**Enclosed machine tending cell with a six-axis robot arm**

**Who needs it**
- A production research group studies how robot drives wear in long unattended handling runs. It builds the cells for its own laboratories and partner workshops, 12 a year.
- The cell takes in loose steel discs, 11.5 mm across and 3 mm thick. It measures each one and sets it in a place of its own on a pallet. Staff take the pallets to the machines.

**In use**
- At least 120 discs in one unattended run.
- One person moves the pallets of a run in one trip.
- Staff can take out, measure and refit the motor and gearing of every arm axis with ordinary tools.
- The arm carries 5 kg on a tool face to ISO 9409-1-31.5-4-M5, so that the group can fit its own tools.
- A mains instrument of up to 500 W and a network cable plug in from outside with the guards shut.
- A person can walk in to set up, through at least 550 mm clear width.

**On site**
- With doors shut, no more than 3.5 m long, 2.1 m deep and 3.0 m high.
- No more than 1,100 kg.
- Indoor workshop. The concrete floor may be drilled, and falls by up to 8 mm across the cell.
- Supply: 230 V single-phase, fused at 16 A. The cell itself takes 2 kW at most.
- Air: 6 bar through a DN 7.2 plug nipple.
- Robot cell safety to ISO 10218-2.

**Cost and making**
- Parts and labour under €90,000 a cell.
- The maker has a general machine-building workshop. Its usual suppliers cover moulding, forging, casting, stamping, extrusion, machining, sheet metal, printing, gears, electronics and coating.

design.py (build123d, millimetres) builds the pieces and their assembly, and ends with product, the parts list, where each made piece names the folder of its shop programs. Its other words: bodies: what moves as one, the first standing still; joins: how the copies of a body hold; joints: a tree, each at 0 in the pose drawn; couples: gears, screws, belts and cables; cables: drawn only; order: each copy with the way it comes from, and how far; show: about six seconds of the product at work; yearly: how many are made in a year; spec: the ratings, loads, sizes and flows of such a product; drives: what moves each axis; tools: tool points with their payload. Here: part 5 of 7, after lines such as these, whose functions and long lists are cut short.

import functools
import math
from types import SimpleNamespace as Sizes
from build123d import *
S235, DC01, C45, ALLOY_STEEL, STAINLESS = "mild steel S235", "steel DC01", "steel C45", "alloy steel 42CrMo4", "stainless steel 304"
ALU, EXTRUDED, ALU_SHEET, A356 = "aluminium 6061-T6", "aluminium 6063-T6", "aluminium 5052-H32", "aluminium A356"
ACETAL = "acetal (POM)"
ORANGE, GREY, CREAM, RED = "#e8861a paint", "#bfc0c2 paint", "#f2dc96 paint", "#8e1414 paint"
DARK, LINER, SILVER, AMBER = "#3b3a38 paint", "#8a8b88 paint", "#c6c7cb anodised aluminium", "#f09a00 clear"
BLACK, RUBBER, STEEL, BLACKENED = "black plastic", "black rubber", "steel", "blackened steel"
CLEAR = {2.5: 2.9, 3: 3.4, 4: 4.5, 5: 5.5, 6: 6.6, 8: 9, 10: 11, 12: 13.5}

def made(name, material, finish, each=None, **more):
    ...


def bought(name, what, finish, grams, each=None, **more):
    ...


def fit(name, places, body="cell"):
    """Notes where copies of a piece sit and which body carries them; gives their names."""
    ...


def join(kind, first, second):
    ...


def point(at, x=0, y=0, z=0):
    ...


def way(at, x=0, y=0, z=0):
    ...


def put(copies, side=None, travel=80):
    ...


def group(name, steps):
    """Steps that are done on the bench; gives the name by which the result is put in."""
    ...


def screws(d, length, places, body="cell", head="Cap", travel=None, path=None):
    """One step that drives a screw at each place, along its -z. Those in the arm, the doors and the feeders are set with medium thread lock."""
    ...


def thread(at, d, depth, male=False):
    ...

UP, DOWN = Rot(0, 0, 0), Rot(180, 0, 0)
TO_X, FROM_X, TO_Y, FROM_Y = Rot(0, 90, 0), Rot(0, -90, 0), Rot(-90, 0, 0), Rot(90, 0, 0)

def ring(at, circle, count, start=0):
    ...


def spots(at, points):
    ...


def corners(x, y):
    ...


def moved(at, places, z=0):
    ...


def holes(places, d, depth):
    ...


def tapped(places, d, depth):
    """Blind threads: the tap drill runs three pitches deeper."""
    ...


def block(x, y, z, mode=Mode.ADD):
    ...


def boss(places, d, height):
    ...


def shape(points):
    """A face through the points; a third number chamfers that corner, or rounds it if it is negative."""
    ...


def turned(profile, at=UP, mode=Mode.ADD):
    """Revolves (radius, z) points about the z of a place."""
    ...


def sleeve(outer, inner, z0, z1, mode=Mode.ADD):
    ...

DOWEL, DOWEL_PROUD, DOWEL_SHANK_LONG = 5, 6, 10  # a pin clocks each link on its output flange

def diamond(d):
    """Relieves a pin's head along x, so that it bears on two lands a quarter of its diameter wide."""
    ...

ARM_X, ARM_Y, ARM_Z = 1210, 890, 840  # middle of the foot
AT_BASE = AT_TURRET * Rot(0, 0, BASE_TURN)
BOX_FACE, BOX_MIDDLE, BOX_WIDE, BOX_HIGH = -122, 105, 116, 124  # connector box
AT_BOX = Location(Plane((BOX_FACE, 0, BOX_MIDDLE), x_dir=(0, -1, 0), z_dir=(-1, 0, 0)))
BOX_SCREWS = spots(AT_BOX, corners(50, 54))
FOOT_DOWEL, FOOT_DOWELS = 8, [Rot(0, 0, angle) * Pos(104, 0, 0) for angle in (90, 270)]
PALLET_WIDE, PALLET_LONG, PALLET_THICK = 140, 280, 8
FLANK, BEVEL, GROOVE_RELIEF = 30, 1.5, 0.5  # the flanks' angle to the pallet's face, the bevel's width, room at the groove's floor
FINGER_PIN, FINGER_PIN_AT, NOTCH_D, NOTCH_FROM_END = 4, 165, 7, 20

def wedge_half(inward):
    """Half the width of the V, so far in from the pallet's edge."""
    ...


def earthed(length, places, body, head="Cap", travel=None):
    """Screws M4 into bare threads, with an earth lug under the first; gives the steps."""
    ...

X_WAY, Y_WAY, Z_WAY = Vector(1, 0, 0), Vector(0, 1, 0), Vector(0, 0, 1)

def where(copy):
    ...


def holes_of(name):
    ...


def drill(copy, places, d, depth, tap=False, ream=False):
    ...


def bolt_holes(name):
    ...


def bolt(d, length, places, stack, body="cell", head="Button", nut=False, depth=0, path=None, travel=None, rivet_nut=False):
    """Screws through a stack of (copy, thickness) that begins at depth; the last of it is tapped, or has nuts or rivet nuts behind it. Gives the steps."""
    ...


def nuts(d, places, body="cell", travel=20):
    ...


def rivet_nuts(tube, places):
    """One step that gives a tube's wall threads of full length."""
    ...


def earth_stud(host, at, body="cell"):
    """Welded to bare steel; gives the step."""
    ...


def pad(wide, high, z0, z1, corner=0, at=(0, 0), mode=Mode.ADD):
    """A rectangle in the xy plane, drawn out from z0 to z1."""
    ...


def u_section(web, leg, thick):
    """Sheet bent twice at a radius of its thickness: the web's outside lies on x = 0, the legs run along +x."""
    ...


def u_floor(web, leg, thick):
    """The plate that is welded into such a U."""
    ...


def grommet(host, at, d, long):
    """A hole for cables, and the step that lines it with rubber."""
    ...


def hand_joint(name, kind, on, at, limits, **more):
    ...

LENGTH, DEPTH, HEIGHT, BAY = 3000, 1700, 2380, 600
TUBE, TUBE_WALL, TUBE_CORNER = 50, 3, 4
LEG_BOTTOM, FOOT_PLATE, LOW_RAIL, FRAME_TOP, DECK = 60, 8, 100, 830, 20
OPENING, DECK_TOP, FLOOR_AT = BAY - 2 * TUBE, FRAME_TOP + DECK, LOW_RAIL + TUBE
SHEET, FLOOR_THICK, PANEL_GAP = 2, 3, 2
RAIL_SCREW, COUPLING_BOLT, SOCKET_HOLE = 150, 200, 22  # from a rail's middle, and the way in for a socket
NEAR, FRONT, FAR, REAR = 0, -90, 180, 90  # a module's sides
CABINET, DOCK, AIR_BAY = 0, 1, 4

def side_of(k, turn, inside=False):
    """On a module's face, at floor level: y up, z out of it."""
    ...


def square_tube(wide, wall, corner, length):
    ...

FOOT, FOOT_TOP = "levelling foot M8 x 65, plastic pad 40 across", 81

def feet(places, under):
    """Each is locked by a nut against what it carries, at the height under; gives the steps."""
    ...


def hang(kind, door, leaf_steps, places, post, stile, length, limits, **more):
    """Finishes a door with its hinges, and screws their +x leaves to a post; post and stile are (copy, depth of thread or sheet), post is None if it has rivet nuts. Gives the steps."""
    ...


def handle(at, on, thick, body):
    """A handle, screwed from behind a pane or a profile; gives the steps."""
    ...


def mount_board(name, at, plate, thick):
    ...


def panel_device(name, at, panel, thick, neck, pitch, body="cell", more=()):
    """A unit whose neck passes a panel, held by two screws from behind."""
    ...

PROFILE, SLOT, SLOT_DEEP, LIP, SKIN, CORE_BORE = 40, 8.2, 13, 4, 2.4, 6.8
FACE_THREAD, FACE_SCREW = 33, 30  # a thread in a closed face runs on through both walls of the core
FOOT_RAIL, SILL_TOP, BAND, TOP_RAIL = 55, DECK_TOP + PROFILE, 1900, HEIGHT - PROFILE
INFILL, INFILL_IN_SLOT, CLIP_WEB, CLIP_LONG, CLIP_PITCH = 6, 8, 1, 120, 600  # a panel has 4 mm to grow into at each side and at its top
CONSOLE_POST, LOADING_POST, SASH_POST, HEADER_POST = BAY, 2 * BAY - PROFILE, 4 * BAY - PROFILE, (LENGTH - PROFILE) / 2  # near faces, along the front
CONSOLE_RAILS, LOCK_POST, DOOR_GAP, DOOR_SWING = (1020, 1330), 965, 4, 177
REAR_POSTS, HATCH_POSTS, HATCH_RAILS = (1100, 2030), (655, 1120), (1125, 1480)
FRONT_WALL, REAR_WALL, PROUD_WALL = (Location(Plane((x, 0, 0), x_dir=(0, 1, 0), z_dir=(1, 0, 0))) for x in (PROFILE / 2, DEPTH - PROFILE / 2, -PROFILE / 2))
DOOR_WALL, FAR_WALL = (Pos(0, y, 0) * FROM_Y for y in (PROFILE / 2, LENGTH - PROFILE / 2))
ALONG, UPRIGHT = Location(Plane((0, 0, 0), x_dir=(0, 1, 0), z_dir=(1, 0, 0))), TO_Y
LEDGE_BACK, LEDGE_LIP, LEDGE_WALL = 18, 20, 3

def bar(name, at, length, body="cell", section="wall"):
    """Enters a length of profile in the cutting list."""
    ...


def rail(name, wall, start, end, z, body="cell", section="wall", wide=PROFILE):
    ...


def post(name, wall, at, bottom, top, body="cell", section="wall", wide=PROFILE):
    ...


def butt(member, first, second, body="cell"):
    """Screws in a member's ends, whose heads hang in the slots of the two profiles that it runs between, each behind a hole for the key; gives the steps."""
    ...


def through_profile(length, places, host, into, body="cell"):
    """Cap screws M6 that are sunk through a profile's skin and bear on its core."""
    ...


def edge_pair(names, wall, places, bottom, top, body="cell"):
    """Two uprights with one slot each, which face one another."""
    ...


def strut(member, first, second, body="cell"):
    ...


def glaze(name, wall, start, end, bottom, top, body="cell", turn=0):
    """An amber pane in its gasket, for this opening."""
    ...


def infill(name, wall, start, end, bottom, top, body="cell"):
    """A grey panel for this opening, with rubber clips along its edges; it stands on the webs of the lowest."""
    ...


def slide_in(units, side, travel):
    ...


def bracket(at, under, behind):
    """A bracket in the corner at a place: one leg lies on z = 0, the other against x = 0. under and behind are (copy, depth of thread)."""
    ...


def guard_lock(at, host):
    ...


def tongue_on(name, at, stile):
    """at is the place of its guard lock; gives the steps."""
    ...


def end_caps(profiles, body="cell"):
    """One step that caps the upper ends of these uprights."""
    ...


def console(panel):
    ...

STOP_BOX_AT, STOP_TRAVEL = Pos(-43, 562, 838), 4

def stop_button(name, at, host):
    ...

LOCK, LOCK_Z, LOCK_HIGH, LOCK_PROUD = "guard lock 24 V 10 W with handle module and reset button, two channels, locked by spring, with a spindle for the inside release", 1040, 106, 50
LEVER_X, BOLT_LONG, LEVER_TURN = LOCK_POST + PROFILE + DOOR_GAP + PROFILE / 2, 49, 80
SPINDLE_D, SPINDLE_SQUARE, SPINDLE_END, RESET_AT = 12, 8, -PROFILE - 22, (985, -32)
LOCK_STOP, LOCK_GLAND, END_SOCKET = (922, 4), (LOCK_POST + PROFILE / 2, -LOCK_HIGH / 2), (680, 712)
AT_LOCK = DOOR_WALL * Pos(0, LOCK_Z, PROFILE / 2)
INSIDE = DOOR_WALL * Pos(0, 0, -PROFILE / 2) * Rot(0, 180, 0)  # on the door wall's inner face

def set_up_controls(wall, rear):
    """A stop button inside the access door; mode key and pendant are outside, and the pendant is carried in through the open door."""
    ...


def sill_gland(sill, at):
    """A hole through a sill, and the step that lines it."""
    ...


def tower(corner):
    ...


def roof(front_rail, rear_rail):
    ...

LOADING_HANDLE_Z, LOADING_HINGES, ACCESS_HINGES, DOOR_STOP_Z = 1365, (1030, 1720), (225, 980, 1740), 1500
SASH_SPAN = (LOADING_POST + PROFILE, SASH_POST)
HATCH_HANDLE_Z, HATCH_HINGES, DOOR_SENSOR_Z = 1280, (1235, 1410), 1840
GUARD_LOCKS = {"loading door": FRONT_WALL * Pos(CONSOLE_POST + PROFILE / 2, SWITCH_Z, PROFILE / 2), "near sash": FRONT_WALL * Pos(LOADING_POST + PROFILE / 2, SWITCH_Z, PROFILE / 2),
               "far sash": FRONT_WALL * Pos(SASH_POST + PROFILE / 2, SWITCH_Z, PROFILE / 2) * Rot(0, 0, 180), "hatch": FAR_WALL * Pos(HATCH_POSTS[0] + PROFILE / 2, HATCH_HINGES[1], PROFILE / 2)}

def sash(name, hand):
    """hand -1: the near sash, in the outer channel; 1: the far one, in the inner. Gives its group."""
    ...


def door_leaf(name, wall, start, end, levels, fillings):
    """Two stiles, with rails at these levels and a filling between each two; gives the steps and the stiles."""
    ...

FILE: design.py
def loading_door(behind):
    """Its frame stands on the face of the two posts behind it."""
    name, start, end = "loading door", CONSOLE_POST + PROFILE, LOADING_POST
    jambs = edge_pair(("Loading near jamb", "Loading far jamb"), PROUD_WALL, (CONSOLE_POST, LOADING_POST), DECK_TOP, BAND + PROFILE)
    frame = group("loading frame", [put(jambs[0] + jambs[1]), put(strut(rail("Loading head", PROUD_WALL, start, end, BAND), *jambs), Z_WAY, 60), end_caps(jambs)])
    steps = [put(frame, -X_WAY, 40)]
    for jamb, cabin_post, u in zip(jambs, behind, (CONSOLE_POST, LOADING_POST)):
        steps += through_profile(50, spots(FRONT_WALL, [(u + PROFILE / 2, z, PROFILE / 2) for z in (SILL_TOP + 70, BAND - 70)]), cabin_post, (jamb, FACE_THREAD))
    leaf, stiles = door_leaf(name, PROUD_WALL, start + DOOR_GAP, end - DOOR_GAP, (DECK_TOP + 2, BAND - DOOR_GAP - PROFILE), [glaze])
    fixing = handle(PROUD_WALL * Pos(start + DOOR_GAP + PROFILE / 2, LOADING_HANDLE_Z, -PROFILE / 2) * Rot(0, 180, 0), stiles[0], PROFILE, name)
    fixing += tongue_on(name, GUARD_LOCKS[name], stiles[0])
    places = [PROUD_WALL * Pos(end - DOOR_GAP / 2, z, -PROFILE / 2) * DOWN for z in LOADING_HINGES]
    return steps + hang("Door", name, leaf + fixing, places, (jambs[1], FACE_THREAD), (stiles[1], FACE_THREAD), FACE_SCREW, (0, DOOR_SWING))


def hatch(posts):
    """A flap in the far wall, through which tubs of parts are handed in to the shelf beside the feeder."""
    name, start, end = "hatch", HATCH_POSTS[0] + PROFILE + DOOR_GAP, HATCH_POSTS[1] - DOOR_GAP
    leaf, stiles = door_leaf(name, FAR_WALL, start, end, (HATCH_RAILS[0] + PROFILE + DOOR_GAP, HATCH_RAILS[1] - DOOR_GAP - PROFILE), [glaze])
    fixing = handle(FAR_WALL * Pos(start + PROFILE / 2, HATCH_HANDLE_Z, -PROFILE / 2) * Rot(0, 180, 0), stiles[0], PROFILE, name) + tongue_on(name, GUARD_LOCKS[name], stiles[0])
    places = [FAR_WALL * Pos(end + DOOR_GAP / 2, z, -PROFILE / 2) * DOWN for z in HATCH_HINGES]
    return guard_lock(GUARD_LOCKS[name], posts[0]) + hang("Door", name, leaf + fixing, places, (posts[1], FACE_THREAD), (stiles[1], FACE_THREAD), FACE_SCREW, (0, DOOR_SWING))


def access_door(lock_post, hinge_post):
    name, start, end = "access door", LOCK_POST + PROFILE + DOOR_GAP, DEPTH - PROFILE - DOOR_GAP
    leaf, stiles = door_leaf(name, DOOR_WALL, start, end, (FOOT_RAIL + PROFILE + DOOR_GAP, DECK_TOP, BAND - DOOR_GAP - PROFILE), [infill, glaze])
    lock, module_case, plate = fit("Lock module", AT_LOCK), fit("Handle module", AT_LOCK, name), fit("Handle plate", AT_LOCK, name)
    lever, stop_at = fit("Lock lever", AT_LOCK * Pos(LEVER_X, 0, 0), "lock lever"), DOOR_WALL * Pos(LOCK_POST + PROFILE / 2, DOOR_STOP_Z, -PROFILE / 2) * DOWN
    stop, escape, reset = fit("Door stop", stop_at), fit("Escape lever", AT_LOCK * Pos(LEVER_X, 0, 0), "lock lever"), fit("Reset button", AT_LOCK * Pos(*RESET_AT, LOCK_PROUD), "reset button")
    drill(stiles[0], [AT_LOCK * Pos(LEVER_X, 0, 0)], SPINDLE_D + 1, PROFILE)
    steps = [put(stop, Y_WAY, 20), *bolt(6, FACE_SCREW, spots(stop_at, [(0, -15, 4), (0, 15, 4)]), [(stop, 4), (lock_post, FACE_THREAD)]),
             *hang("Door", name, leaf, [DOOR_WALL * Pos(end + DOOR_GAP / 2, z, PROFILE / 2) for z in ACCESS_HINGES], (hinge_post, FACE_THREAD), (stiles[1], FACE_THREAD), FACE_SCREW, (0, DOOR_SWING), after={"lock lever": LEVER_TURN}),
             put(lock + reset + module_case + plate + lever, -Y_WAY, 80)]
    for unit, sensor, host, u, body in ((lock, "Door switch", lock_post, LOCK_POST, "cell"), (module_case, "Door magnet", stiles[0], start, name)):
        at = INSIDE * Pos(-u - PROFILE / 2, DOOR_SENSOR_Z, 0)
        half = fit(sensor, at, body)
        steps += [*through_profile(40, [AT_LOCK * Pos(u + PROFILE / 2, y, -PROFILE) * DOWN for y in (-35, 35)], host, (unit, 15), body),
                  put(half, Y_WAY, 20), *bolt(6, FACE_SCREW, spots(at, [(0, -24, 4), (0, 24, 4)]), [(half, 4), (host, FACE_THREAD)], body, travel=90)]
    steps += [put(escape, Y_WAY, 40), screws(4, 12, [AT_LOCK * Pos(LEVER_X, 0, SPINDLE_END - 6) * DOWN], "lock lever", travel=35)]
    hand_joint("reset button", "slide", "cell", AT_LOCK * Pos(*RESET_AT, LOCK_PROUD), (-2, 0))
    hand_joint("lock lever", "hinge", name, AT_LOCK * Pos(LEVER_X, 0, LOCK_PROUD) * DOWN, (0, LEVER_TURN))
    return steps + [stop_button("door stop button", AT_LOCK * Pos(*LOCK_STOP, LOCK_PROUD), lock)]


# ---------------------------------------------------------------- the four walls are built flat, by sliding posts and panes into the rails
def long_wall_header(wall, band, top):
    """Gives the header's post, which goes in first, and its two panels."""
    middle = strut(post("Header post", wall, HEADER_POST, BAND + PROFILE, TOP_RAIL), band, top)
    panels = [infill("Long header panel", wall, start, start + HEADER_POST - PROFILE, BAND + PROFILE, TOP_RAIL) for start in (PROFILE, HEADER_POST + PROFILE)]
    return [put(middle, -Y_WAY, LENGTH / 2 + 20)], [put(panels[0], -Y_WAY, LENGTH / 2 + 20), put(panels[1], Y_WAY, LENGTH / 2 + 20)]


def wall_rails(label, wall, length, levels, first, second, roll=0):
    """The rails that run from corner to corner, with the top rail that opposite walls share; gives them, and the steps that put the screws into their ends."""
    rails = [rail(f"{label} {kind}", wall, PROFILE, length - PROFILE, z) for kind, z in levels.items()]
    rails.append(bar("Long top rail" if length == LENGTH else "End top rail", wall * Pos(PROFILE, TOP_RAIL + PROFILE / 2, 0) * ALONG * Rot(0, 0, roll), length - 2 * PROFILE))
    return rails, [step for member in rails for step in butt(member, first, second)[1:]]


def front_wall(near, far):
    wall, start, end = FRONT_WALL, PROFILE, LENGTH - PROFILE
    (sill, band, top), end_screws = wall_rails("Front", wall, LENGTH, {"sill": DECK_TOP, "band rail": BAND}, near, far)
    header_post, header_panels = long_wall_header(wall, band, top)
    posts = [post(name, wall, u, SILL_TOP, BAND) for name, u in (("Console post", CONSOLE_POST), ("Loading post", LOADING_POST), ("Sash post", SASH_POST))]
    locks = [step for name, member in zip(GUARD_LOCKS, posts) for step in guard_lock(GUARD_LOCKS[name], member)]
    tracks = bar("Sash track", wall * Pos(SASH_SPAN[0], SILL_TOP, 0) * ALONG, SASH_SPAN[1] - SASH_SPAN[0], section="track")
    tracks += bar("Sash track", wall * Pos(SASH_SPAN[0], BAND, 0) * ALONG * Rot(0, 0, 180), SASH_SPAN[1] - SASH_SPAN[0], section="track")
    low, high = (strut(rail("Console rail", wall, start, CONSOLE_POST, z), near, posts[0]) for z in CONSOLE_RAILS)
    panel = infill("Console panel", wall, start, CONSOLE_POST, CONSOLE_RAILS[0] + PROFILE, CONSOLE_RAILS[1])
    console_bay = [glaze("Low console pane", wall, start, CONSOLE_POST, SILL_TOP, CONSOLE_RAILS[0]), low, panel, high, glaze("High console pane", wall, start, CONSOLE_POST, CONSOLE_RAILS[1] + PROFILE, BAND)]
    near_side = [group("loading post", butt(posts[1], sill, band)),
                 group("console bay", butt(posts[0], sill, band) + slide_in(console_bay, Z_WAY, BAND - SILL_TOP + 40) + console([panel[0][1:]]))]
    far_side = [group("sash post", butt(posts[2], sill, band)), glaze("Front pane", wall, SASH_POST + PROFILE, end, SILL_TOP, BAND)]
    steps = [put(sill + band + top), *header_post, put(tracks, Y_WAY, LENGTH - SASH_SPAN[0]), put(sash("near sash", -1), -Y_WAY, LENGTH - SASH_SPAN[0]), put(sash("far sash", 1), Y_WAY, SASH_SPAN[0] + 80),
             *slide_in(near_side, -Y_WAY, SASH_SPAN[0]), *slide_in(far_side, Y_WAY, LENGTH - SASH_POST + 20), *header_panels, *end_screws]
    return Sizes(group=group("front wall", steps), sill=sill, top=top, posts=posts, locks=locks)


def rear_wall(near, far):
    wall, start, end = REAR_WALL, PROFILE, LENGTH - PROFILE
    (foot, sill, band, top), end_screws = wall_rails("Rear", wall, LENGTH, {"foot rail": FOOT_RAIL, "sill": DECK_TOP, "band rail": BAND}, near, far, roll=180)
    header_post, header_panels = long_wall_header(wall, band, top)
    low_post = strut(post("Low post", wall, HEADER_POST, FOOT_RAIL + PROFILE, DECK_TOP), foot, sill)
    low_panels = [infill("Low rear panel", wall, u, u + HEADER_POST - PROFILE, FOOT_RAIL + PROFILE, DECK_TOP) for u in (start, HEADER_POST + PROFILE)]
    glazing = []
    for name, u0, u1 in (("Rear pane", REAR_POSTS[1] + PROFILE, end), ("Rear pane", REAR_POSTS[0] + PROFILE, REAR_POSTS[1]), ("Wide rear pane", start, REAR_POSTS[0])):
        glazing.append(glaze(name, wall, u0, u1, SILL_TOP, BAND))
        glazing += [strut(post("Window post", wall, u0 - PROFILE, SILL_TOP, BAND), sill, band)] if u0 > start else []
    steps = [put(foot + sill + band + top), *header_post, put(low_post, -Y_WAY, LENGTH / 2 + 20), *slide_in(glazing, -Y_WAY, LENGTH), *header_panels,
             put(low_panels[0], -Y_WAY, LENGTH / 2 + 20), put(low_panels[1], Y_WAY, LENGTH / 2 + 20), *end_screws, put(near + far, Z_WAY, HEIGHT)]
    for corner in (near, far):
        drill(corner, [where(corner)[1] * DOWN], 8, FOOT_TOP - FOOT_RAIL + 4, tap=True)
    steps += feet([Pos(*point(where(corner)[1])[:2]) for corner in (near, far)], FOOT_RAIL)
    return Sizes(group=group("rear wall", steps), sill=sill, band=band, top=top)


def door_wall(near, far):
    wall, start, end, low = DOOR_WALL, PROFILE, DEPTH - PROFILE, FOOT_RAIL + PROFILE
    (band, top), end_screws = wall_rails("Door end", wall, DEPTH, {"band rail": BAND}, near, far)
    foot, lock_post, sill = rail("Threshold", wall, BAY, end, FOOT_RAIL), post("Lock post", wall, LOCK_POST, low, BAND), rail("Door end sill", wall, start, LOCK_POST, DECK_TOP)
    panel, foot_x = infill("Low end panel", wall, BAY + PROFILE, LOCK_POST, low, DECK_TOP), LOCK_POST + PROFILE - 5
    under = wall * Pos(foot_x, FOOT_RAIL, 0) * FROM_Y
    drill(foot, [under], CLEAR[8], PROFILE - SLOT_DEEP + 1)
    units = [group("lock post", butt(lock_post, foot, band) + [put(strut(sill, near, lock_post), Z_WAY, BAND - DECK_TOP + 20)]), panel,
             strut(post("Low post", wall, BAY, low, DECK_TOP), foot, sill), glaze("End pane", wall, start, LOCK_POST, SILL_TOP, BAND), infill("End header panel", wall, start, end, BAND + PROFILE, TOP_RAIL)]
    steps = [put(foot + band + top), put(fit("Slot nut", under * Pos(0, 0, -LIP)), X_WAY, DEPTH - foot_x), *slide_in(units, -X_WAY, DEPTH), *end_screws, *butt(foot, None, far)[1:],
             *feet([Pos(foot_x, PROFILE / 2)], FOOT_RAIL), sill_gland(sill, wall * Pos(LOCK_STOP[0], DECK_TOP + PROFILE / 2, PROFILE / 2)),
             *panel_device("Service socket", wall * Pos(*END_SOCKET, INFILL / 2), [panel[0][1:]], INFILL, 31, 84)]
    return Sizes(group=group("door wall", steps), sill=sill, lock_post=lock_post)


def far_wall(near, far):
    wall, start, end, low = FAR_WALL, PROFILE, DEPTH - PROFILE, FOOT_RAIL + PROFILE
    (sill, band, top), end_screws = wall_rails("Far end", wall, DEPTH, {"sill": DECK_TOP, "band rail": BAND}, near, far)
    foot, posts = rail("Far end foot rail", wall, BAY, end, FOOT_RAIL), [post(name, wall, u, SILL_TOP, BAND) for name, u in zip(("Hatch post", "Hatch hinge post"), HATCH_POSTS)]
    span = (HATCH_POSTS[0] + PROFILE, HATCH_POSTS[1])
    rails = [rail(name, wall, *span, z) for name, z in zip(("Hatch sill", "Hatch head"), HATCH_RAILS)]
    fixed = [glaze("Low hatch pane", wall, *span, SILL_TOP, HATCH_RAILS[0]), strut(rails[0], *posts), strut(rails[1], *posts), glaze("High hatch pane", wall, *span, HATCH_RAILS[1] + PROFILE, BAND)]
    hatch_bay = group("hatch bay", [put(posts[0] + posts[1]), *slide_in(fixed, Z_WAY, BAND - SILL_TOP + 40), *butt(posts[0], sill, band)[1:], *butt(posts[1], sill, band)[1:]])
    units = [strut(post("Low post", wall, BAY, low, DECK_TOP), foot, sill), glaze("Feeder pane", wall, start, HATCH_POSTS[0], SILL_TOP, BAND), hatch_bay, glaze("Corner pane", wall, HATCH_POSTS[1] + PROFILE, end, SILL_TOP, BAND),
             infill("Low far panel", wall, BAY + PROFILE, end, low, DECK_TOP), infill("End header panel", wall, start, end, BAND + PROFILE, TOP_RAIL)]
    steps = [put(foot + sill + band + top), *slide_in(units, X_WAY, DEPTH), *end_screws, *butt(foot, None, far)[1:]]
    return Sizes(group=group("far wall", steps), sill=sill, hatch_sill=rails[0], hatch_posts=posts)


def build_cabin(decks):
    half = PROFILE / 2
    near, far, hinge_post, rear = (bar(name, Pos(x, y, z) * Rot(0, 0, turn), HEIGHT - z, section="corner") for name, x, y, z, turn in (
        ("Tower post", half, half, DECK_TOP, 0), ("Front corner post", half, LENGTH - half, DECK_TOP, -90), ("Hinge post", DEPTH - half, half, FOOT_RAIL, 90), ("Rear corner post", DEPTH - half, LENGTH - half, FOOT_RAIL, 180)))
    walls = Sizes(front=front_wall(near, far), rear=rear_wall(hinge_post, rear), door=door_wall(near, hinge_post), far=far_wall(far, rear))
    steps = [put(walls.rear.group, X_WAY), put(walls.door.group, Z_WAY, HEIGHT + 20), put(walls.far.group, Z_WAY, HEIGHT + 20), put(walls.front.group, -X_WAY), put(near + far, Z_WAY, HEIGHT - DECK_TOP + 20)]
    for k, deck in enumerate(decks):
        steps += bracket(Pos(PROFILE, BAY * k + (65 if k == DOCK else 140), DECK_TOP), (deck, DECK), (walls.front.sill, FACE_THREAD))
    for y, turn, deck, wall in ((PROFILE, 90, decks[0], walls.door), (LENGTH - PROFILE, -90, decks[-1], walls.far)):
        steps += bracket(Pos(BAY - 60, y, DECK_TOP) * Rot(0, 0, turn), (deck, DECK), (wall.sill, FACE_THREAD))
    steps += [*walls.front.locks, end_caps([far, hinge_post, rear])]
    for side in (-X_WAY, -Y_WAY):
        plugs = fit("Key hole plug", [at for at in (where(near)[1] * h.at for h in holes_of("Tower post").values()) if side.dot(Vector(way(at, z=1))) > 0.9])
        join("press", plugs, near)
        steps.append(put(plugs, side, 10))
    box, lid, holder = (fit(name, STOP_BOX_AT) for name in ("Stop box", "Stop box lid", "Stop box bracket"))
    lead = Pos(PROFILE, STOP_BOX_AT.position.Y, DECK_TOP + half) * TO_X
    for unit in (holder, box, lid):
        drill(unit, [lead * Pos(0, 0, -PROFILE)], 7, 16)
    steps.append(sill_gland(walls.front.sill, lead))
    steps += [*roof(walls.front.top, walls.rear.top), *tower(near), *loading_door(walls.front.posts[:2]), *access_door(walls.door.lock_post, hinge_post),
              *hatch(walls.far.hatch_posts), *set_up_controls(walls.door, walls.rear), put(box + lid + holder, -X_WAY, 30),
              *bolt(6, FACE_SCREW, [Pos(-4, STOP_BOX_AT.position.Y - y, DECK_TOP + half) * FROM_X for y in (44, 60)], [(holder, 4), (walls.front.sill, FACE_THREAD)]),
              stop_button("front stop button", STOP_BOX_AT * Pos(0, 0, 54), lid)]
    return steps, walls


# ---------------------------------------------------------------- pedestal, and the arm's connector plate
PLATE, COLUMN, COLUMN_WALL, COLUMN_CORNER, TOP_PLATE, BASE_PLATE = 20, 200, 8, 16, 300, 460
AT_PEDESTAL, GUSSET, TIE_PLATE = Pos(ARM_X, ARM_Y, 0), (110, 200, 10), 8
TIE_LONG, PEDESTAL_EARTH = ARM_X - COLUMN / 2 - BAY - TIE_PLATE, side_of(DOCK, REAR) * Pos(-80, LOW_RAIL + TUBE / 2, TIE_PLATE)
COLUMN_EARTH, JACKS, JACK_LONG, TIE_SLOT, WASHER = AT_PEDESTAL * Pos(40, COLUMN / 2, ARM_Z - 70) * TO_Y, corners(190, 120), 50, (28, 8), 3
DUCT, DUCT_WALL, DUCT_EARS = (30, 350), 1.5, (45, 335)  # along the tie
CONNECTOR_PLATE, CONNECTORS, AIR_PORT = 5, [(24, -25), (-17, -27)], (-39, -27)


@made("Pedestal column", S235, RED)
def make_pedestal_column():
    with BuildPart() as column:
        square_tube(COLUMN, COLUMN_WALL, COLUMN_CORNER, ARM_Z - 2 * PLATE)
    return column.part


@made("Pedestal top", S235, RED)
def make_pedestal_top():
    with BuildPart() as plate:
        pad(TOP_PLATE, TOP_PLATE, 0, PLATE, 4)
        holes([Pos(0, 0, PLATE)], 60, PLATE)
        bolt_holes("Pedestal top")
    return plate.part


@made("Pedestal foot", S235, RED)
def make_pedestal_foot():
    with BuildPart() as plate:
        pad(BASE_PLATE, BASE_PLATE, 0, PLATE, 20)
        holes(spots(Pos(0, 0, PLATE), corners(BASE_PLATE / 2 - 40, BASE_PLATE / 2 - 40)), 22, PLATE)  # four M20 anchors hold it down on site; they are not drawn, and the cell is listed as standing
        bolt_holes("Pedestal foot")
    return plate.part


@made("Pedestal gusset", S235, RED)
def make_pedestal_gusset():
    wide, high, thick = GUSSET
    with BuildPart() as gusset:
        extrude(shape([(0, 0, 14), (wide, 0), (wide, 15), (15, high), (0, high)]), thick / 2, both=True)
    return gusset.part


@made("Pedestal tie", S235, RED)
def make_pedestal_tie():
    with BuildPart() as tie:
        square_tube(TUBE, TUBE_WALL, TUBE_CORNER, TIE_LONG)
        bolt_holes("Pedestal tie")
    return tie.part


@made("Tie plate", S235, RED)
def make_tie_plate():
    with BuildPart() as plate:
        pad(2 * RAIL_SCREW + 40, TUBE + 16, 0, TIE_PLATE, 4)
        with BuildSketch():  # frames and pedestal are levelled apart, within 10 mm either way
            with Locations((-RAIL_SCREW, 0), (RAIL_SCREW, 0)):
                SlotOverall(*TIE_SLOT, rotation=90)
        extrude(amount=TIE_PLATE, mode=Mode.SUBTRACT)
    return plate.part


@bought("Large washer", "heavy washer DIN 7349 M6, 6.4 x 17 x 3", "zinc steel", 4.5)
def make_large_washer():
    with BuildPart() as washer:
        sleeve(17, 6.4, 0, WASHER)
    return washer.part


@bought("Jack screw", f"levelling screw M12 x {JACK_LONG}, hexagon head", "zinc steel", 55, threads=[thread(Pos(0, 0, JACK_LONG), 12, JACK_LONG, male=True)])
def make_jack_screw():
    with BuildPart() as screw:
        turned([(0, 0), (6, 0, 1), (6, JACK_LONG), (0, JACK_LONG)])
        with BuildSketch(Plane.XY.offset(JACK_LONG)):
            RegularPolygon(9, 6, major_radius=False)
        extrude(amount=7.5)
    return screw.part


FOOT_PINS = ("Round", "Diamond")


@bought("{} foot dowel", lambda kind: f"{kind.lower()} locating pin {FOOT_DOWEL} x 22, hardened, head g6, shank p6", STEEL, 8, each=FOOT_PINS)
def make_foot_dowel(kind):
    head, shank = FOOT_DOWEL / 2 - 0.005, FOOT_DOWEL / 2 + 0.01
    with BuildPart() as pin:
        turned([(0, -16), (shank, -16, 0.5), (shank, 0), (head, 0), (head, DOWEL_PROUD, 1), (0, DOWEL_PROUD)])
        if kind == "Diamond":
            diamond(FOOT_DOWEL)
    return pin.part


@bought("Cable duct", f"steel cable trunking 50 x 50, {DUCT[1] - DUCT[0]} long, with four fixing ears", "zinc steel", 620)
def make_cable_duct():
    half = TUBE / 2 + DUCT_WALL
    with BuildPart() as duct:
        block((-half, half), (-TUBE - half, -TUBE / 2), DUCT)
        for z in DUCT_EARS:
            block((-half, half), (-TUBE / 2, 12), (z - 15, z + 15))
        block((-TUBE / 2, TUBE / 2), (-1.5 * TUBE, 12), DUCT, Mode.SUBTRACT)
        bolt_holes("Cable duct")
    return duct.part


@made("Connector plate", ALU_SHEET, CREAM)
def make_connector_plate():
    with BuildPart() as plate:
        pad(BOX_WIDE, BOX_HIGH, 0, CONNECTOR_PLATE, 6)
        bolt_holes("Connector plate")
    return plate.part


# Flange, body behind it, coupling nut, screws, grams, what it is.
PLUG_FLANGE = 4  # with its gasket
ARM_PLUGS = {"Power": ((51, 51), 41, 48, corners(20, 20), 320, "keyed round connector MIL-DTL-5015 28-12 with plug, 26 poles, 250 V 13 A, 22 A for seconds, for motors, brakes and earth"),
             "Signal": ((28, 44), 20, 26, [(0, -18), (0, 18)], 140, "keyed round connector M23 with plug, 19 poles, shielded, for encoders and tool signals")}


@bought("{} connector", lambda kind: ARM_PLUGS[kind][5], "zinc steel", lambda kind: ARM_PLUGS[kind][4], each=ARM_PLUGS)
def make_connector(kind):
    flange, body, nut, *_ = ARM_PLUGS[kind]
    r = body / 2
    with BuildPart() as connector:
        pad(*flange, 0, PLUG_FLANGE, 5)
        turned([(0, -16), (r, -16), (r, PLUG_FLANGE), (r + 1.5, PLUG_FLANGE), (r + 1.5, 12), (nut / 2, 12), (nut / 2, 32), (r + 1, 32), (r + 1, 56), (0.8 * r, 64), (0, 64)])
        bolt_holes(f"{kind} connector")
    return connector.part


@bought("Air bulkhead", "push-in bulkhead fitting M8, for 6 mm tube outside and 4 mm inside", "brass", 10, threads=[thread(UP, 8, 10, male=True)])
def make_air_bulkhead():
    with BuildPart() as fitting:
        with BuildSketch():
            RegularPolygon(5.5, 6, major_radius=False)
        extrude(amount=8)
        turned([(0, -10), (4, -10, 0.6), (4, 8), (5, 8), (5, 18, 1), (0, 18)])
        holes([Pos(0, 0, 18)], 4.1, 28)
        holes([Pos(0, 0, 18)], 6.1, 12)
    return fitting.part


def pedestal():
    """Welded, set on the floor and tied to the dock's frame; gives the steps and the top plate."""
    foot, column, top = (fit(name, AT_PEDESTAL * Pos(0, 0, z)) for name, z in (("Pedestal foot", 0), ("Pedestal column", PLATE), ("Pedestal top", ARM_Z - PLATE)))
    gussets = fit("Pedestal gusset", [AT_PEDESTAL * Rot(0, 0, turn) * Pos(COLUMN / 2, -60, PLATE) * FROM_Y for turn in (0, 90, 180, 270)])
    face = side_of(DOCK, REAR) * Pos(0, LOW_RAIL + TUBE / 2, 0)
    plate, tie = fit("Tie plate", face), fit("Pedestal tie", face * Pos(0, 0, TIE_PLATE))
    drill(tie, [face * Pos(0, -TUBE / 2, TIE_LONG / 2) * FROM_Y], 4, TUBE_WALL)
    join("weld", foot + top + gussets + tie, column)
    join("weld", gussets, foot)
    join("weld", plate, tie)
    welded = group("pedestal weldment", [put(foot), put(column, Z_WAY, 30), put(gussets, Z_WAY, ARM_Z), put(top, Z_WAY, 30), put(tie, -X_WAY, 30), put(plate, -X_WAY, 30),
                                         earth_stud(plate, PEDESTAL_EARTH), earth_stud(column, COLUMN_EARTH)])
    jacks, pins, duct = spots(AT_PEDESTAL, JACKS), moved(AT_BASE, FOOT_DOWELS), fit("Cable duct", face * Pos(0, 0, TIE_PLATE))
    dowels = [fit(f"{kind} foot dowel", at)[0] for kind, at in zip(FOOT_PINS, pins)]
    drill(foot, moved(UP, jacks, PLATE), 12, PLATE, tap=True)
    drill(top, pins, FOOT_DOWEL, PLATE, ream=True)
    join("press", dowels, top)
    steps = [put(welded), put(dowels, Z_WAY, 30), nuts(12, moved(UP, jacks, PLATE)), put(fit("Jack screw", jacks), Z_WAY, JACK_LONG)]
    ears = [[face * Pos(0, 0, TIE_PLATE + z) * turn * Pos(0, 0, TUBE / 2) for z in DUCT_EARS] for turn in (TO_X, FROM_X)]
    steps += [*(rivet_nuts(tie, side) for side in ears), put(duct, -Z_WAY, 45), *(bolt(6, 12, moved(UP, side, DUCT_WALL), [(duct, DUCT_WALL)], rivet_nut=True)[0] for side in ears)]
    slots = spots(face, [(x, 0, TIE_PLATE) for x in (-RAIL_SCREW, RAIL_SCREW)])
    return [put(group("pedestal", steps), X_WAY), put(fit("Large washer", slots), X_WAY, 15), screws(6, 25, moved(UP, slots, WASHER))], top


def connector_plate():
    at = AT_BASE * AT_BOX
    plate, out, face = fit("Connector plate", at), way(at, z=1), at * Pos(0, 0, CONNECTOR_PLATE)
    steps = [put(plate), *mount_board("Battery board", at * Pos(0, 22, 0) * Rot(0, 180, 0), plate, CONNECTOR_PLATE)]
    for kind, spot in zip(ARM_PLUGS, spots(face, CONNECTORS)):
        unit = fit(f"{kind} connector", spot)
        drill(plate, [spot], ARM_PLUGS[kind][1] + 0.4, CONNECTOR_PLATE)
        steps += [put(unit, out, 30), *bolt(3, 8, spots(spot * Pos(0, 0, PLUG_FLANGE), ARM_PLUGS[kind][3]), [(unit, PLUG_FLANGE), (plate, CONNECTOR_PLATE)])]
    drill(plate, [face * Pos(*AIR_PORT)], 8, CONNECTOR_PLATE, tap=True)
    steps.append(put(fit("Air bulkhead", face * Pos(*AIR_PORT)), out, 20))
    places = moved(AT_BASE, BOX_SCREWS, CONNECTOR_PLATE)
    drill(plate, places, CLEAR[4], CONNECTOR_PLATE)
    return [put(group("connector plate", steps), out, 50), *earthed(12, [places[0] * Rot(0, 0, 90), *places[1:]], "cell", "Button")]


# ---------------------------------------------------------------- pallets, magazine and pallet wall
POCKET_D, POCKET_DEEP, POCKETS = 24, 4, [(x, y) for x in range(-100, 101, 40) for y in (-36, 0, 36)]  # for discs of 11.5 x 3
MAGAZINE_AT, MAGAZINE_WIDE, MAGAZINE_DEEP, MAGAZINE_HIGH, MAGAZINE_LEGS, SHELF_PLATE = Pos(100, 900, DECK_TOP), 424, 280, 772, 95, 6
COLUMNS, LEVELS, LEVEL_PITCH, FIRST_LEVEL = (-97, 97), 18, 34, 18
COMB_DEEP, COMB_THICK, COMB_HIGH, COMB_AT, COMB_GROOVE, COMB_GROOVE_DEEP = 300, 14, MAGAZINE_HIGH - MAGAZINE_LEGS - 2 * SHELF_PLATE, 160, 20, 6
# A tooth on each ledge stands in the pallet's front notch, and holds it within 0.3 mm along the slot. The operator slides the pallet in over the teeth until it drops;
# the arm lifts it 7 mm before it draws it out.
PALLET_IN, TOOTH_LONG, TOOTH_HIGH, TOOTH_LEAD, TOOTH_RELIEF, NOTCH_DEEP = 60, NOTCH_D - 0.6, 5, 1.5, 8, 6
TOOTH_AT, COMB_HANDS = COMB_DEEP / 2 - PALLET_IN - NOTCH_FROM_END, {"Right": 1, "Left": -1}
COMB_SCREWS = [(x, COMB_THICK / 2) for x in (-100, 100)]
CARRIERS, CARRIER_PITCH, CARRIER_FROM, CARRIER_Z, CARRIER_THICK, LEDGES = 9, 160, 1170, (560, BAND + PROFILE), 6, (924, 1246)


@made("Pallet", ACETAL, "#7d1218 plastic")
def make_pallet():
    with BuildPart() as pallet:
        pad(PALLET_LONG, PALLET_WIDE, 0, PALLET_THICK, 5)
        holes(spots(Pos(0, 0, PALLET_THICK), POCKETS), POCKET_D, POCKET_DEEP)
        with BuildSketch():  # notches and bevels
            with Locations(*corners(PALLET_LONG / 2 - NOTCH_FROM_END, PALLET_WIDE / 2)):
                SlotCenterToCenter(2 * NOTCH_DEEP, NOTCH_D, rotation=90)
        extrude(amount=PALLET_THICK, mode=Mode.SUBTRACT)
        side = [(PALLET_WIDE / 2 - inward, PALLET_THICK / 2 + hand * wedge_half(inward)) for inward, hand in ((BEVEL + 1, -1), (-1, -1), (-1, 1), (BEVEL + 1, 1))]
        extrude(Plane.YZ * shape([*side, *((-y, z) for y, z in side[::-1])]), PALLET_LONG, both=True, mode=Mode.INTERSECT)
    return pallet.part


@made("Magazine shell", DC01, "#d9d9d6 paint")
def make_magazine_shell():
    with BuildPart() as shell:
        extrude(u_section(MAGAZINE_WIDE, MAGAZINE_DEEP, SHEET), MAGAZINE_HIGH)
        with BuildSketch(Plane.YZ):
            with Locations(*[(y, MAGAZINE_LEGS + 20 + LEVELS * LEVEL_PITCH / 2) for y in COLUMNS]):
                RectangleRounded(PALLET_WIDE + 14, LEVELS * LEVEL_PITCH, 3)
            Rectangle(MAGAZINE_WIDE - 140, 2 * MAGAZINE_LEGS)
        extrude(amount=SHEET, mode=Mode.SUBTRACT)
        with BuildSketch(Plane.XZ):
            with Locations((78, 430)):
                SlotOverall(520, 22, rotation=90)
            with Locations((MAGAZINE_DEEP / 2 + 20, 0)):
                Rectangle(MAGAZINE_DEEP - 140, 2 * MAGAZINE_LEGS)
        extrude(amount=MAGAZINE_WIDE, both=True, mode=Mode.SUBTRACT)
    return shell.part


@made("{}", S235, "#d9d9d6 paint", each=("Magazine foot", "Magazine floor", "Magazine top"))
def make_magazine_plate(name):
    with BuildPart() as plate:
        extrude(u_floor(MAGAZINE_WIDE - (name == "Magazine top"), MAGAZINE_DEEP, SHEET), SHELF_PLATE)
        bolt_holes(name)
    return plate.part

@made("{} comb", ACETAL, "#3a3632 plastic", each=COMB_HANDS)
def make_comb(hand):
    ledges, half = [FIRST_LEVEL + k * LEVEL_PITCH for k in range(LEVELS)], TOOTH_LONG / 2
    with BuildPart() as comb:
        block((-COMB_DEEP / 2, COMB_DEEP / 2), (0, COMB_HIGH), (0, COMB_THICK))
        with BuildSketch(Plane.XY.offset(COMB_THICK)):
            with Locations(*[(0, y + COMB_GROOVE / 2) for y in ledges]):
                Rectangle(COMB_DEEP, COMB_GROOVE)
            with Locations(*[(TOOTH_AT + side * (half + TOOTH_RELIEF / 2), y) for y in ledges for side in (-1, 1)]):
                Circle(TOOTH_RELIEF / 2)
            with Locations(*[(TOOTH_AT, y) for y in ledges]):
                add(shape([(-half, 0), (half, 0), (half, TOOTH_HIGH, TOOTH_LEAD), (-half, TOOTH_HIGH, TOOTH_LEAD)]), mode=Mode.SUBTRACT)
        extrude(amount=-COMB_GROOVE_DEEP, mode=Mode.SUBTRACT)
        tapped([Pos(x, y, z) * turn for x, z in COMB_SCREWS for y, turn in ((0, FROM_Y), (COMB_HIGH, TO_Y))], 5, 13)
        if COMB_HANDS[hand] < 0:
            mirror(about=Plane.YZ, mode=Mode.REPLACE)
    return comb.part


def from_below(deck, places, plate, thick):
    """Screws up through a deck into a foot plate, or into nuts on a thin one."""
    return bolt(6, 30, [Pos(*point(p)[:2], FRAME_TOP) * DOWN for p in places], [(deck, DECK), (plate, thick)], head="Cap", nut=thick < 6, path=[(0, 0, -100), (-BAY, 0, 0)])


def magazine(deck):
    at, floor_top = MAGAZINE_AT, MAGAZINE_LEGS + SHELF_PLATE
    shell, foot, floor, top = (fit(f"Magazine {kind}", at * Pos(0, 0, z)) for kind, z in (("shell", 0), ("foot", 0), ("floor", MAGAZINE_LEGS), ("top", MAGAZINE_HIGH - SHELF_PLATE)))
    join("weld", foot + floor, shell)
    back = PALLET_WIDE / 2 + 1 - COMB_GROOVE_DEEP + COMB_THICK
    places = [at * Pos(COMB_AT, y, floor_top) * Rot(0, 0, turn) * Pos(0, back, 0) * FROM_Y for y in COLUMNS for turn in (0, 180)]
    combs = [fit(f"{hand} comb", p)[0] for hand, p in zip(("Left", "Right") * len(COLUMNS), places)]
    under, over = ([p * Pos(x, y, z) * turn for p in places for x, z in COMB_SCREWS] for y, turn in ((-SHELF_PLATE, FROM_Y), (COMB_HIGH + SHELF_PLATE, TO_Y)))
    drill(floor, under, CLEAR[5], SHELF_PLATE)
    drill(top, over, CLEAR[5], SHELF_PLATE)
    drill(foot, moved(UP, under, MAGAZINE_LEGS), 10, SHELF_PLATE)  # for the driver
    whole = group("magazine", [put(shell), put(foot + floor, X_WAY, MAGAZINE_DEEP + 10), put(combs, Z_WAY, MAGAZINE_HIGH), screws(5, 16, under), put(top, Z_WAY, 20), screws(5, 16, over)])
    pallets = []
    for y, comb_pair in zip(COLUMNS, (combs[:2], combs[2:])):
        filled = fit("Pallet", [at * Pos(COMB_AT - COMB_DEEP / 2 + PALLET_IN + PALLET_LONG / 2, y, floor_top + FIRST_LEVEL + k * LEVEL_PITCH) for k in range(LEVELS - 7, LEVELS, 2)])
        join("rests", filled, comb_pair)
        pallets += filled
    return [put(whole, Z_WAY, 40), *from_below(deck, spots(at * Pos(MAGAZINE_DEEP / 2, 0, 0), corners(110, 140)), foot, SHELF_PLATE), {"put": pallets, "path": [(0, 0, TOOTH_HIGH + 2), (PALLET_LONG, 0, 0)]}]


@made("Pallet carrier", ALU_SHEET, "#d9d9d6 paint")
def make_pallet_carrier():
    with BuildPart() as carrier:
        pad(CARRIER_PITCH - 6, CARRIER_Z[1] - CARRIER_Z[0], 0, CARRIER_THICK, 3, (0, sum(CARRIER_Z) / 2))
        bolt_holes("Pallet carrier")
    return carrier.part


def pallet_wall(wall):
    """A store of empty pallets, from which the magazine is restocked by hand. The arm does not use it: a filled pallet goes back, level, to its place in the magazine."""
    places = [REAR_WALL * Pos(CARRIER_FROM + (k + 0.5) * CARRIER_PITCH, 0, -PROFILE / 2) * Rot(0, 180, 0) for k in range(CARRIERS)]
    carriers, faces = fit("Pallet carrier", places), moved(UP, places, CARRIER_THICK)
    steps = [put(carriers, -X_WAY, 30)]
    for host, z in ((wall.sill, DECK_TOP + PROFILE / 2), (wall.band, BAND + PROFILE / 2)):
        drill(carriers, [faces[0] * Pos(0, z, 0)], CLEAR[6], CARRIER_THICK)
        steps += bolt(6, FACE_SCREW, [face * Pos(0, z, 0) for face in faces], [(host, FACE_THREAD)], depth=CARRIER_THICK)
    for z in LEDGES:
        ledge = bar("Pallet ledge", faces[-1] * Pos(-CARRIER_PITCH / 2, z, 0) * ALONG, CARRIERS * CARRIER_PITCH, section="ledge")
        heads = [face * Pos(0, z - 10, LEDGE_WALL) for face in faces]
        drill(ledge, heads, CLEAR[4], LEDGE_WALL)
        drill(carriers, moved(UP, heads[:1], -LEDGE_WALL), 4, CARRIER_THICK, tap=True)
        steps += [put(ledge, -X_WAY, 30), screws(4, 8, heads, head="Button", path=[(-40, 0, 0), (0, 0, HEIGHT - z + 40)])]
    for z, ledge in zip(LEDGES, (["Pallet ledge-1"], ["Pallet ledge-2"])):
        pallets = fit("Pallet", [face * Pos(0, z + PALLET_LONG / 2, PALLET_THICK) * Rot(0, 0, 90) * DOWN for face in faces])
        join("rests", pallets, ledge)
        steps.append({"put": pallets, "path": [(0, 0, LEDGE_LIP + 1), (-40, 0, 0)]})
    return steps


# ---------------------------------------------------------------- feeder, station, conveyor and transfer shelf
STANDS, STAND_LONG, STAND_FLANGE, STAND_THICK = {"Feeder stand": 200, "Conveyor stand": 256}, 170, 50, 4
HOOD_AT, HOOD_D, HOOD_HIGH, HOOD_LID = Pos(315, 2700, DECK_TOP + STANDS["Feeder stand"]), 500, 236, 8
HOOD_SEAM, OUTLET, GLAND_ANGLE, GLAND_Z, GLAND_HOLE = 30, (-80, -60, 90, 130), 152, 212, 16  # outlet: from and to round the shell, bottom, top
STATION_AT, STATION_WIDE, STATION_DEEP, STATION_HIGH = Pos(200, 2330, DECK_TOP), 220, 380, 250
LINE_X, VIBRATOR_Y, ESCAPEMENT_AT = 400, 2335, (334, 2270)
CONVEYOR_Y, CONVEYOR_STANDS, GAUGE_Y, PART_SENSOR_Y, CABLE_X = (1340, 2200), (1500, 2040), 1900, 1420, LINE_X + 80
CONVEYOR_Z, CONVEYOR_HALF, BELT_TOP, GUIDE_GAP = DECK_TOP + STANDS["Conveyor stand"], 34, 50, 0.5
NOSE, DRUM, BELT_SHEET = 4, 20, 1  # radius of the belt round the knife edge and round the drum; its thickness
# The rail ends in a tongue 1 mm over the belt, two guides keep the parts in a lane, and a chute sets each into a pocket of the pallet that the arm holds 1 mm under its mouth
TONGUE_LONG, TONGUE_THICK, LANE, LANE_Y, LANE_THICK = 34, 2, 12.5, (CONVEYOR_Y[0], 2166), 5
# The chute's floor begins under the knife edge's top, just clear of the belt: a part that tips over the edge lands 2.7 mm beyond the lip.
CHUTE_GAP, CHUTE_DROP, CHUTE_WIDE = 0.7, 3.5, LANE + 1
CHUTE_SLOPE, CHUTE_REACH, CHUTE_MOUTH, CHUTE_WALL, CHUTE_BOTTOM = 35, 69, 14, 3, -8
PIN_PITCH, PIN_Z, PIN_STROKE, PIN_SLOT = 19, 61, 9, 5  # one pin of the escapement bars the first part, the other presses on the second
RAIL_Y, RAIL_Z, RAIL_WIDE, RAIL_HIGH, RAIL_GROOVE, RAIL_GROOVE_DEEP = (2170, 2520), DECK_TOP + STATION_HIGH + 48, 25, 15, 12, 4
# A cover keeps the parts in one layer, and a sensor that looks through its slot stops the bowl when 13 are waiting
RAIL_COVER, SIGHT_SLOT, TRACK_SENSOR_AT = 1.5, 4, (LINE_X + 60, 2410)
RAIL_COVER_SCREWS = [(hand * (RAIL_WIDE + RAIL_GROOVE) / 4, y) for hand in (-1, 1) for y in (-125, -5, 105)]
PIN_SLOTS = [ESCAPEMENT_AT[1] - sum(RAIL_Y) / 2 + hand * PIN_PITCH / 2 for hand in (-1, 1)]
SHELF_X, SHELF_Y, SHELF_THICK, SHELF_HOLES = (500, HATCH_POSTS[1] + PROFILE), (2460, LENGTH - PROFILE), 8, [(740, 2730), (965, 2750)]
SHELF_Z = HATCH_RAILS[0] + PROFILE


@made("{}", S235, lambda name: DARK if name == "Conveyor stand" else "#d9d9d6 paint", each=STANDS)
def make_stand(name):
    with BuildPart() as stand:
        extrude(u_section(STANDS[name], STAND_FLANGE, STAND_THICK), STAND_LONG / 2, both=True)
        bolt_holes(name)
    return stand.part


def stands(name, places, decks):
    """Channels whose flanges reach over each place; gives them, their screws from below, and the places of those that go up."""
    units = [fit(name, at * Pos(-30, 0, STANDS[name] / 2) * FROM_Y) for at in places]
    steps = [step for at, unit, deck in zip(places, units, decks) for step in from_below(deck, spots(at, [(0, -60), (0, 60)]), unit, STAND_THICK)]
    upward = [at * Pos(0, y, STANDS[name] - STAND_THICK) * DOWN for at in places for y in (-40, 40)]
    drill(units[0], upward[:2], CLEAR[6], STAND_THICK)
    return units[0] + units[1], steps, upward


@made("Hood shell", DC01, "#d9d9d6 paint")
def make_hood_shell():
    start, end, bottom, top = OUTLET
    with BuildPart() as shell:
        sleeve(HOOD_D, HOOD_D - 2 * SHEET, 0, HOOD_HIGH)
        add(Rot(0, 0, start) * Solid.revolve(Plane.XZ * shape([(HOOD_D / 2 - 5, bottom), (HOOD_D / 2 + 5, bottom), (HOOD_D / 2 + 5, top), (HOOD_D / 2 - 5, top)]), end - start, Axis.Z), mode=Mode.SUBTRACT)
        holes([Rot(0, 0, GLAND_ANGLE) * Pos(HOOD_D / 2, 0, GLAND_Z) * TO_X], GLAND_HOLE + 0.5, 5)
    return shell.part


@made("Hood floor", S235, "#d9d9d6 paint")
def make_hood_floor():
    with BuildPart() as floor:
        boss([UP], HOOD_D - 2 * SHEET, SHELF_PLATE)
        bolt_holes("Hood floor")
    return floor.part


@made("Hood lid", "phenolic laminate", "#e4e4e0 plastic")
def make_hood_lid():
    with BuildPart() as lid:
        boss([UP], HOOD_D + 4, HOOD_LID / 2)
        boss([DOWN], HOOD_D - 2 * SHEET - 2, HOOD_LID / 2)
    return lid.part


@bought("Level sensor", "optical fill level sensor 24 V, 16 mm barrel with plug, its optics angled 45 degrees, range 300 mm", BLACK, 45, threads=[{"male": True, "d": GLAND_HOLE, "pitch": 1, "from": [0, 0, 0], "to": [0, 0, -30]}])
def make_level_sensor():
    with BuildPart() as sensor:
        turned([(0, -58), (7, -58), (7, -30), (GLAND_HOLE / 2, -30), (GLAND_HOLE / 2, 0), (17, 0), (17, 14), (12, 18), (10, 42), (0, 42)])
        split(bisect_by=Plane((0, 0, -50), z_dir=(-1, 0, 1)), keep=Keep.TOP)  # it looks down over the rim, at the bowl's floor
    return sensor.part


@bought("Sensor nut", "ring nut M16 x 1", "brass", 5, threads=[{"male": False, "d": GLAND_HOLE, "pitch": 1, "from": [0, 0, 4], "to": [0, 0, 0]}])
def make_sensor_nut():
    with BuildPart() as nut:
        sleeve(22, GLAND_HOLE, 0, 4)
    return nut.part


FEEDER = "vibratory bowl feeder 230 V 80 W, bowl 360 across with a rising track, with controller"
# The track ends in a tunnel one part high, in line with the rail and 0.3 mm over its floor; what the queue holds back falls into the bowl again
BOWL_R, BOWL_RIM, SPIRAL_PITCH, SPIRAL_TURNS, SPIRAL_WIDE, SPIRAL_END, TUNNEL_HIGH = 180, 140, 19, 1, 14, -59, 3.6
SPIRAL_TOP, TUNNEL_END = RAIL_Z + RAIL_HIGH - RAIL_GROOVE_DEEP + 0.3 - HOOD_AT.position.Z - SHELF_PLATE, RAIL_Y[1] + 1 - HOOD_AT.position.Y


@bought("Feeder drive", FEEDER, "#2f4a78 paint", 17000)
def make_feeder_drive():
    with BuildPart() as unit:
        turned([(0, 0), (140, 0), (140, 40), (125, 44), (125, 80), (0, 80)])
        bolt_holes("Feeder drive")
    return unit.part


@bought("Feeder bowl", FEEDER, "stainless steel", 3600)
def make_feeder_bowl():
    with BuildPart() as bowl:
        turned([(0, 80), (BOWL_R, 80), (BOWL_R, BOWL_RIM), (BOWL_R - 3, BOWL_RIM), (BOWL_R - 3, 84), (0, 96)])
        start, inner = SPIRAL_TOP + 0.2 - SPIRAL_TURNS * SPIRAL_PITCH, BOWL_R - 3 - SPIRAL_WIDE
        ledge = Plane.XZ * shape([(inner, start - 2), (BOWL_R - 1.5, start - 2), (BOWL_R - 1.5, start), (inner, start)])
        path = Edge.make_helix(SPIRAL_PITCH, SPIRAL_TURNS * SPIRAL_PITCH, inner, (0, 0, start), lefthand=True)
        add(Rot(0, 0, SPIRAL_END) * Solid.sweep(ledge, Wire([path]), is_frenet=True))
        x, half = LINE_X - HOOD_AT.position.X, RAIL_GROOVE / 2
        block((x - half - 2, x + half + 2), (TUNNEL_END, -142), (SPIRAL_TOP - 4, SPIRAL_TOP + TUNNEL_HIGH + 2))
        block((x - half, x + half), (TUNNEL_END, -125), (SPIRAL_TOP, SPIRAL_TOP + TUNNEL_HIGH), Mode.SUBTRACT)
        block((x - half, x + RAIL_GROOVE), (-147, -125), (SPIRAL_TOP, BOWL_RIM), Mode.SUBTRACT)
    return bowl.part


def feeder(deck):
    at, floor_top = HOOD_AT, HOOD_AT * Pos(0, 0, SHELF_PLATE)
    legs, leg_screws, upward = stands("Feeder stand", [at * Rot(0, 0, turn) * Pos(-165, 0, -STANDS["Feeder stand"]) for turn in (0, 180)], [deck, deck])
    shell, floor, lid = fit("Hood shell", at), fit("Hood floor", at), fit("Hood lid", at * Pos(0, 0, HOOD_HIGH))
    unit, bowl, sensor_at = fit("Feeder drive", floor_top), fit("Feeder bowl", floor_top), at * Rot(0, 0, GLAND_ANGLE) * Pos(HOOD_D / 2, 0, GLAND_Z) * TO_X
    sensor = fit("Level sensor", sensor_at)
    join("weld", floor, shell)
    join("rests", lid, shell)
    hood = group("hood", [put(shell), put(floor, -Z_WAY, 20), grommet(floor, floor_top * Pos(0, 170, 0), 24, SHELF_PLATE), put(unit + bowl, Z_WAY, HOOD_HIGH), *bolt(6, 16, [p * DOWN for p in ring(at, 200, 3)], [(floor, SHELF_PLATE), (unit, 14)]),
                          put(sensor, way(sensor_at, z=1), 70), put(fit("Sensor nut", sensor_at * Pos(0, 0, -SHEET - 4.25)), way(sensor_at, z=-1), 60),
                          put(legs, -Z_WAY, 20), *bolt(6, 12, upward, [(floor, SHELF_PLATE)], depth=STAND_THICK)])
    return [put(hood, Z_WAY, 40), *leg_screws, put(lid, Z_WAY, 30)]


@made("Station shell", DC01, DARK)
def make_station_shell():
    with BuildPart() as shell:
        extrude(u_section(STATION_DEEP, STATION_WIDE, SHEET), STATION_HIGH)
    return shell.part


@made("{}", S235, DARK, each=("Station foot", "Station top"))
def make_station_plate(name):
    with BuildPart() as plate:
        extrude(u_floor(STATION_DEEP, STATION_WIDE, SHEET), SHELF_PLATE)
        bolt_holes(name)
    return plate.part


@bought("Linear feeder", "linear vibratory feeder 230 V 15 W", "#1e1e20 paint", 2400)
def make_linear_feeder():
    with BuildPart() as unit:
        pad(60, 180, 0, 16, 4)
        pad(44, 120, 16, 38)
        pad(50, 160, 38, 48, 3)
        bolt_holes("Linear feeder")
    return unit.part


@made("Feed rail", ALU, "aluminium")
def make_feed_rail():
    with BuildPart() as track:
        pad(RAIL_WIDE, RAIL_Y[1] - RAIL_Y[0], 0, RAIL_HIGH)
        pad(RAIL_GROOVE, RAIL_Y[1] - RAIL_Y[0], RAIL_HIGH - RAIL_GROOVE_DEEP, RAIL_HIGH, mode=Mode.SUBTRACT)
        half = (RAIL_Y[1] - RAIL_Y[0]) / 2
        block((-RAIL_WIDE, RAIL_WIDE), (-half, TONGUE_LONG - half), (0, RAIL_HIGH - RAIL_GROOVE_DEEP - TONGUE_THICK), Mode.SUBTRACT)
        for y in PIN_SLOTS:
            block((-RAIL_WIDE, 0), (y - PIN_SLOT / 2, y + PIN_SLOT / 2), (RAIL_HIGH - RAIL_GROOVE_DEEP, RAIL_HIGH), Mode.SUBTRACT)
        bolt_holes("Feed rail")
    return track.part


@made("Rail cover", STAINLESS, "stainless steel")
def make_rail_cover():
    long = RAIL_Y[1] - RAIL_Y[0]
    with BuildPart() as cover:
        with BuildSketch():
            RectangleRounded(RAIL_WIDE, long, 1)
            with Locations((0, -long / 4), (0, long / 4)):
                SlotOverall(long / 2 - 30, SIGHT_SLOT, rotation=90, mode=Mode.SUBTRACT)
        extrude(amount=RAIL_COVER)
        bolt_holes("Rail cover")
    return cover.part


@bought("Track sensor", "optical proximity sensor 24 V with a spot of 2 mm and background suppression, on a stand", "#1e1e20 paint", 110)
def make_track_sensor():
    over = RAIL_Z + RAIL_HIGH + 12 - DECK_TOP - STATION_HIGH
    with BuildPart() as sensor:
        pad(24, 48, 0, 5, 3)
        block((-6, 6), (-7, 7), (5, over))
        block((LINE_X - TRACK_SENSOR_AT[0] - 8, 6), (-7, 7), (over, over + 16))
        bolt_holes("Track sensor")
    return sensor.part


ESCAPEMENT = f"pneumatic escapement, two cylinders of bore 8 and {PIN_STROKE} mm stroke, 6 bar, with valve 24 V 1 W and part sensor"


@bought("Escapement", ESCAPEMENT, "#1e1e20 paint", 600)
def make_escapement():
    with BuildPart() as unit:
        pad(60, 90, 0, 10, 4)
        pad(40, 60, 10, 86, 3)
        block((0, 42), (-17, 17), (PIN_Z - 8, PIN_Z + 8))
        for y in (-PIN_PITCH / 2, PIN_PITCH / 2):
            holes([Pos(42, y, PIN_Z) * TO_X], 8.05, 26)
            boss([Pos(0, y, PIN_Z) * FROM_X], 18, 70)
            boss([Pos(-55, y, PIN_Z + 6)], 10, 35)
        bolt_holes("Escapement")
    return unit.part


@bought("Escapement pin", ESCAPEMENT, STEEL, 10)
def make_escapement_pin():  # drawn out; its tip then stands 2 mm past the middle of the groove
    with BuildPart() as pin:
        turned([(0, 26), (4, 26), (4, 50, 0.5), (1.5, 50), (1.5, LINE_X - ESCAPEMENT_AT[0] + 2, 0.5), (0, LINE_X - ESCAPEMENT_AT[0] + 2)])
    return pin.part


CONVEYOR = f"belt conveyor {CONVEYOR_Y[1] - CONVEYOR_Y[0]} x 50 with a knife edge of {2 * NOSE} mm and drum drive 24 V 20 W"


def belt_line(inside):
    """The conveyor's side view, so far inside the belt's face."""
    half = (CONVEYOR_Y[1] - CONVEYOR_Y[0]) / 2 - inside
    return Plane.YZ * shape([(-half, 0), (half, 0), (half, BELT_TOP - inside, inside - DRUM), (-half, BELT_TOP - inside, inside - NOSE)])


@bought("Conveyor frame", CONVEYOR, "#2b2b2d paint", 4000)
def make_conveyor_frame():
    long, high = CONVEYOR_Y[1] - CONVEYOR_Y[0], BELT_TOP + GUIDE_GAP
    with BuildPart() as frame:
        extrude(Plane.YZ * shape([(-long / 2, 0, -DRUM), (long / 2, 0, -DRUM), (long / 2, high, -DRUM), (-long / 2, high, -NOSE)]), CONVEYOR_HALF, both=True)
        pad(52, long, DRUM, high, mode=Mode.SUBTRACT)
        with BuildPart():
            extrude(belt_line(BELT_SHEET), 26, both=True)
            split(bisect_by=Plane.XY.offset(DRUM))
        bolt_holes("Conveyor frame")
    return frame.part


@bought("Conveyor belt", CONVEYOR, "#1f3a2c plastic", 100)
def make_conveyor_belt():  # its return run inside the frame is not drawn
    with BuildPart() as belt:
        extrude(belt_line(0), 25, both=True)
        extrude(belt_line(BELT_SHEET), 25, both=True, mode=Mode.SUBTRACT)
        split(bisect_by=Plane.XY.offset(DRUM))
    return belt.part


@made("Lane guide", ACETAL, "#161616 plastic")
def make_lane_guide():
    half = (LANE_Y[1] - LANE_Y[0]) / 2
    with BuildPart() as guide:
        extrude(shape([(LANE / 2, -half), (CONVEYOR_HALF, -half), (CONVEYOR_HALF, half), (LANE / 2 + 3, half), (LANE / 2, half - 30)]), LANE_THICK / 2, both=True)
        bolt_holes("Lane guide")
    return guide.part


@made("Drop chute", "PA12", DARK)
def make_drop_chute():
    top, start, lip = BELT_TOP - CHUTE_DROP, -CHUTE_GAP, -CHUTE_REACH
    foot = top - (start - lip) * math.tan(math.radians(CHUTE_SLOPE))
    end, cheek = lip - CHUTE_MOUTH, CONVEYOR_HALF + 4
    with BuildPart() as chute:
        extrude(Plane.YZ * shape([(start, top - 4), (start, top + 11), (lip, foot + 14), (end - CHUTE_WALL, foot + 14), (end - CHUTE_WALL, CHUTE_BOTTOM), (lip + CHUTE_WALL, CHUTE_BOTTOM), (lip + CHUTE_WALL, foot - 2)]),
                CHUTE_WIDE / 2 + CHUTE_WALL, both=True)
        with BuildSketch(Plane.XY.offset(18)):
            add(shape([(-cheek, 46), (-cheek, -7, -4), (cheek, -7, -4), (cheek, 46), (CONVEYOR_HALF, 46), (CONVEYOR_HALF, -1), (-CONVEYOR_HALF, -1), (-CONVEYOR_HALF, 46)]))
        extrude(amount=24)
        extrude(Plane.YZ * shape([(start, top), (lip, foot), (lip, CHUTE_BOTTOM), (end, CHUTE_BOTTOM), (end, top + 11), (start, top + 11)]), CHUTE_WIDE / 2, both=True, mode=Mode.SUBTRACT)
        bolt_holes("Drop chute")
    return chute.part
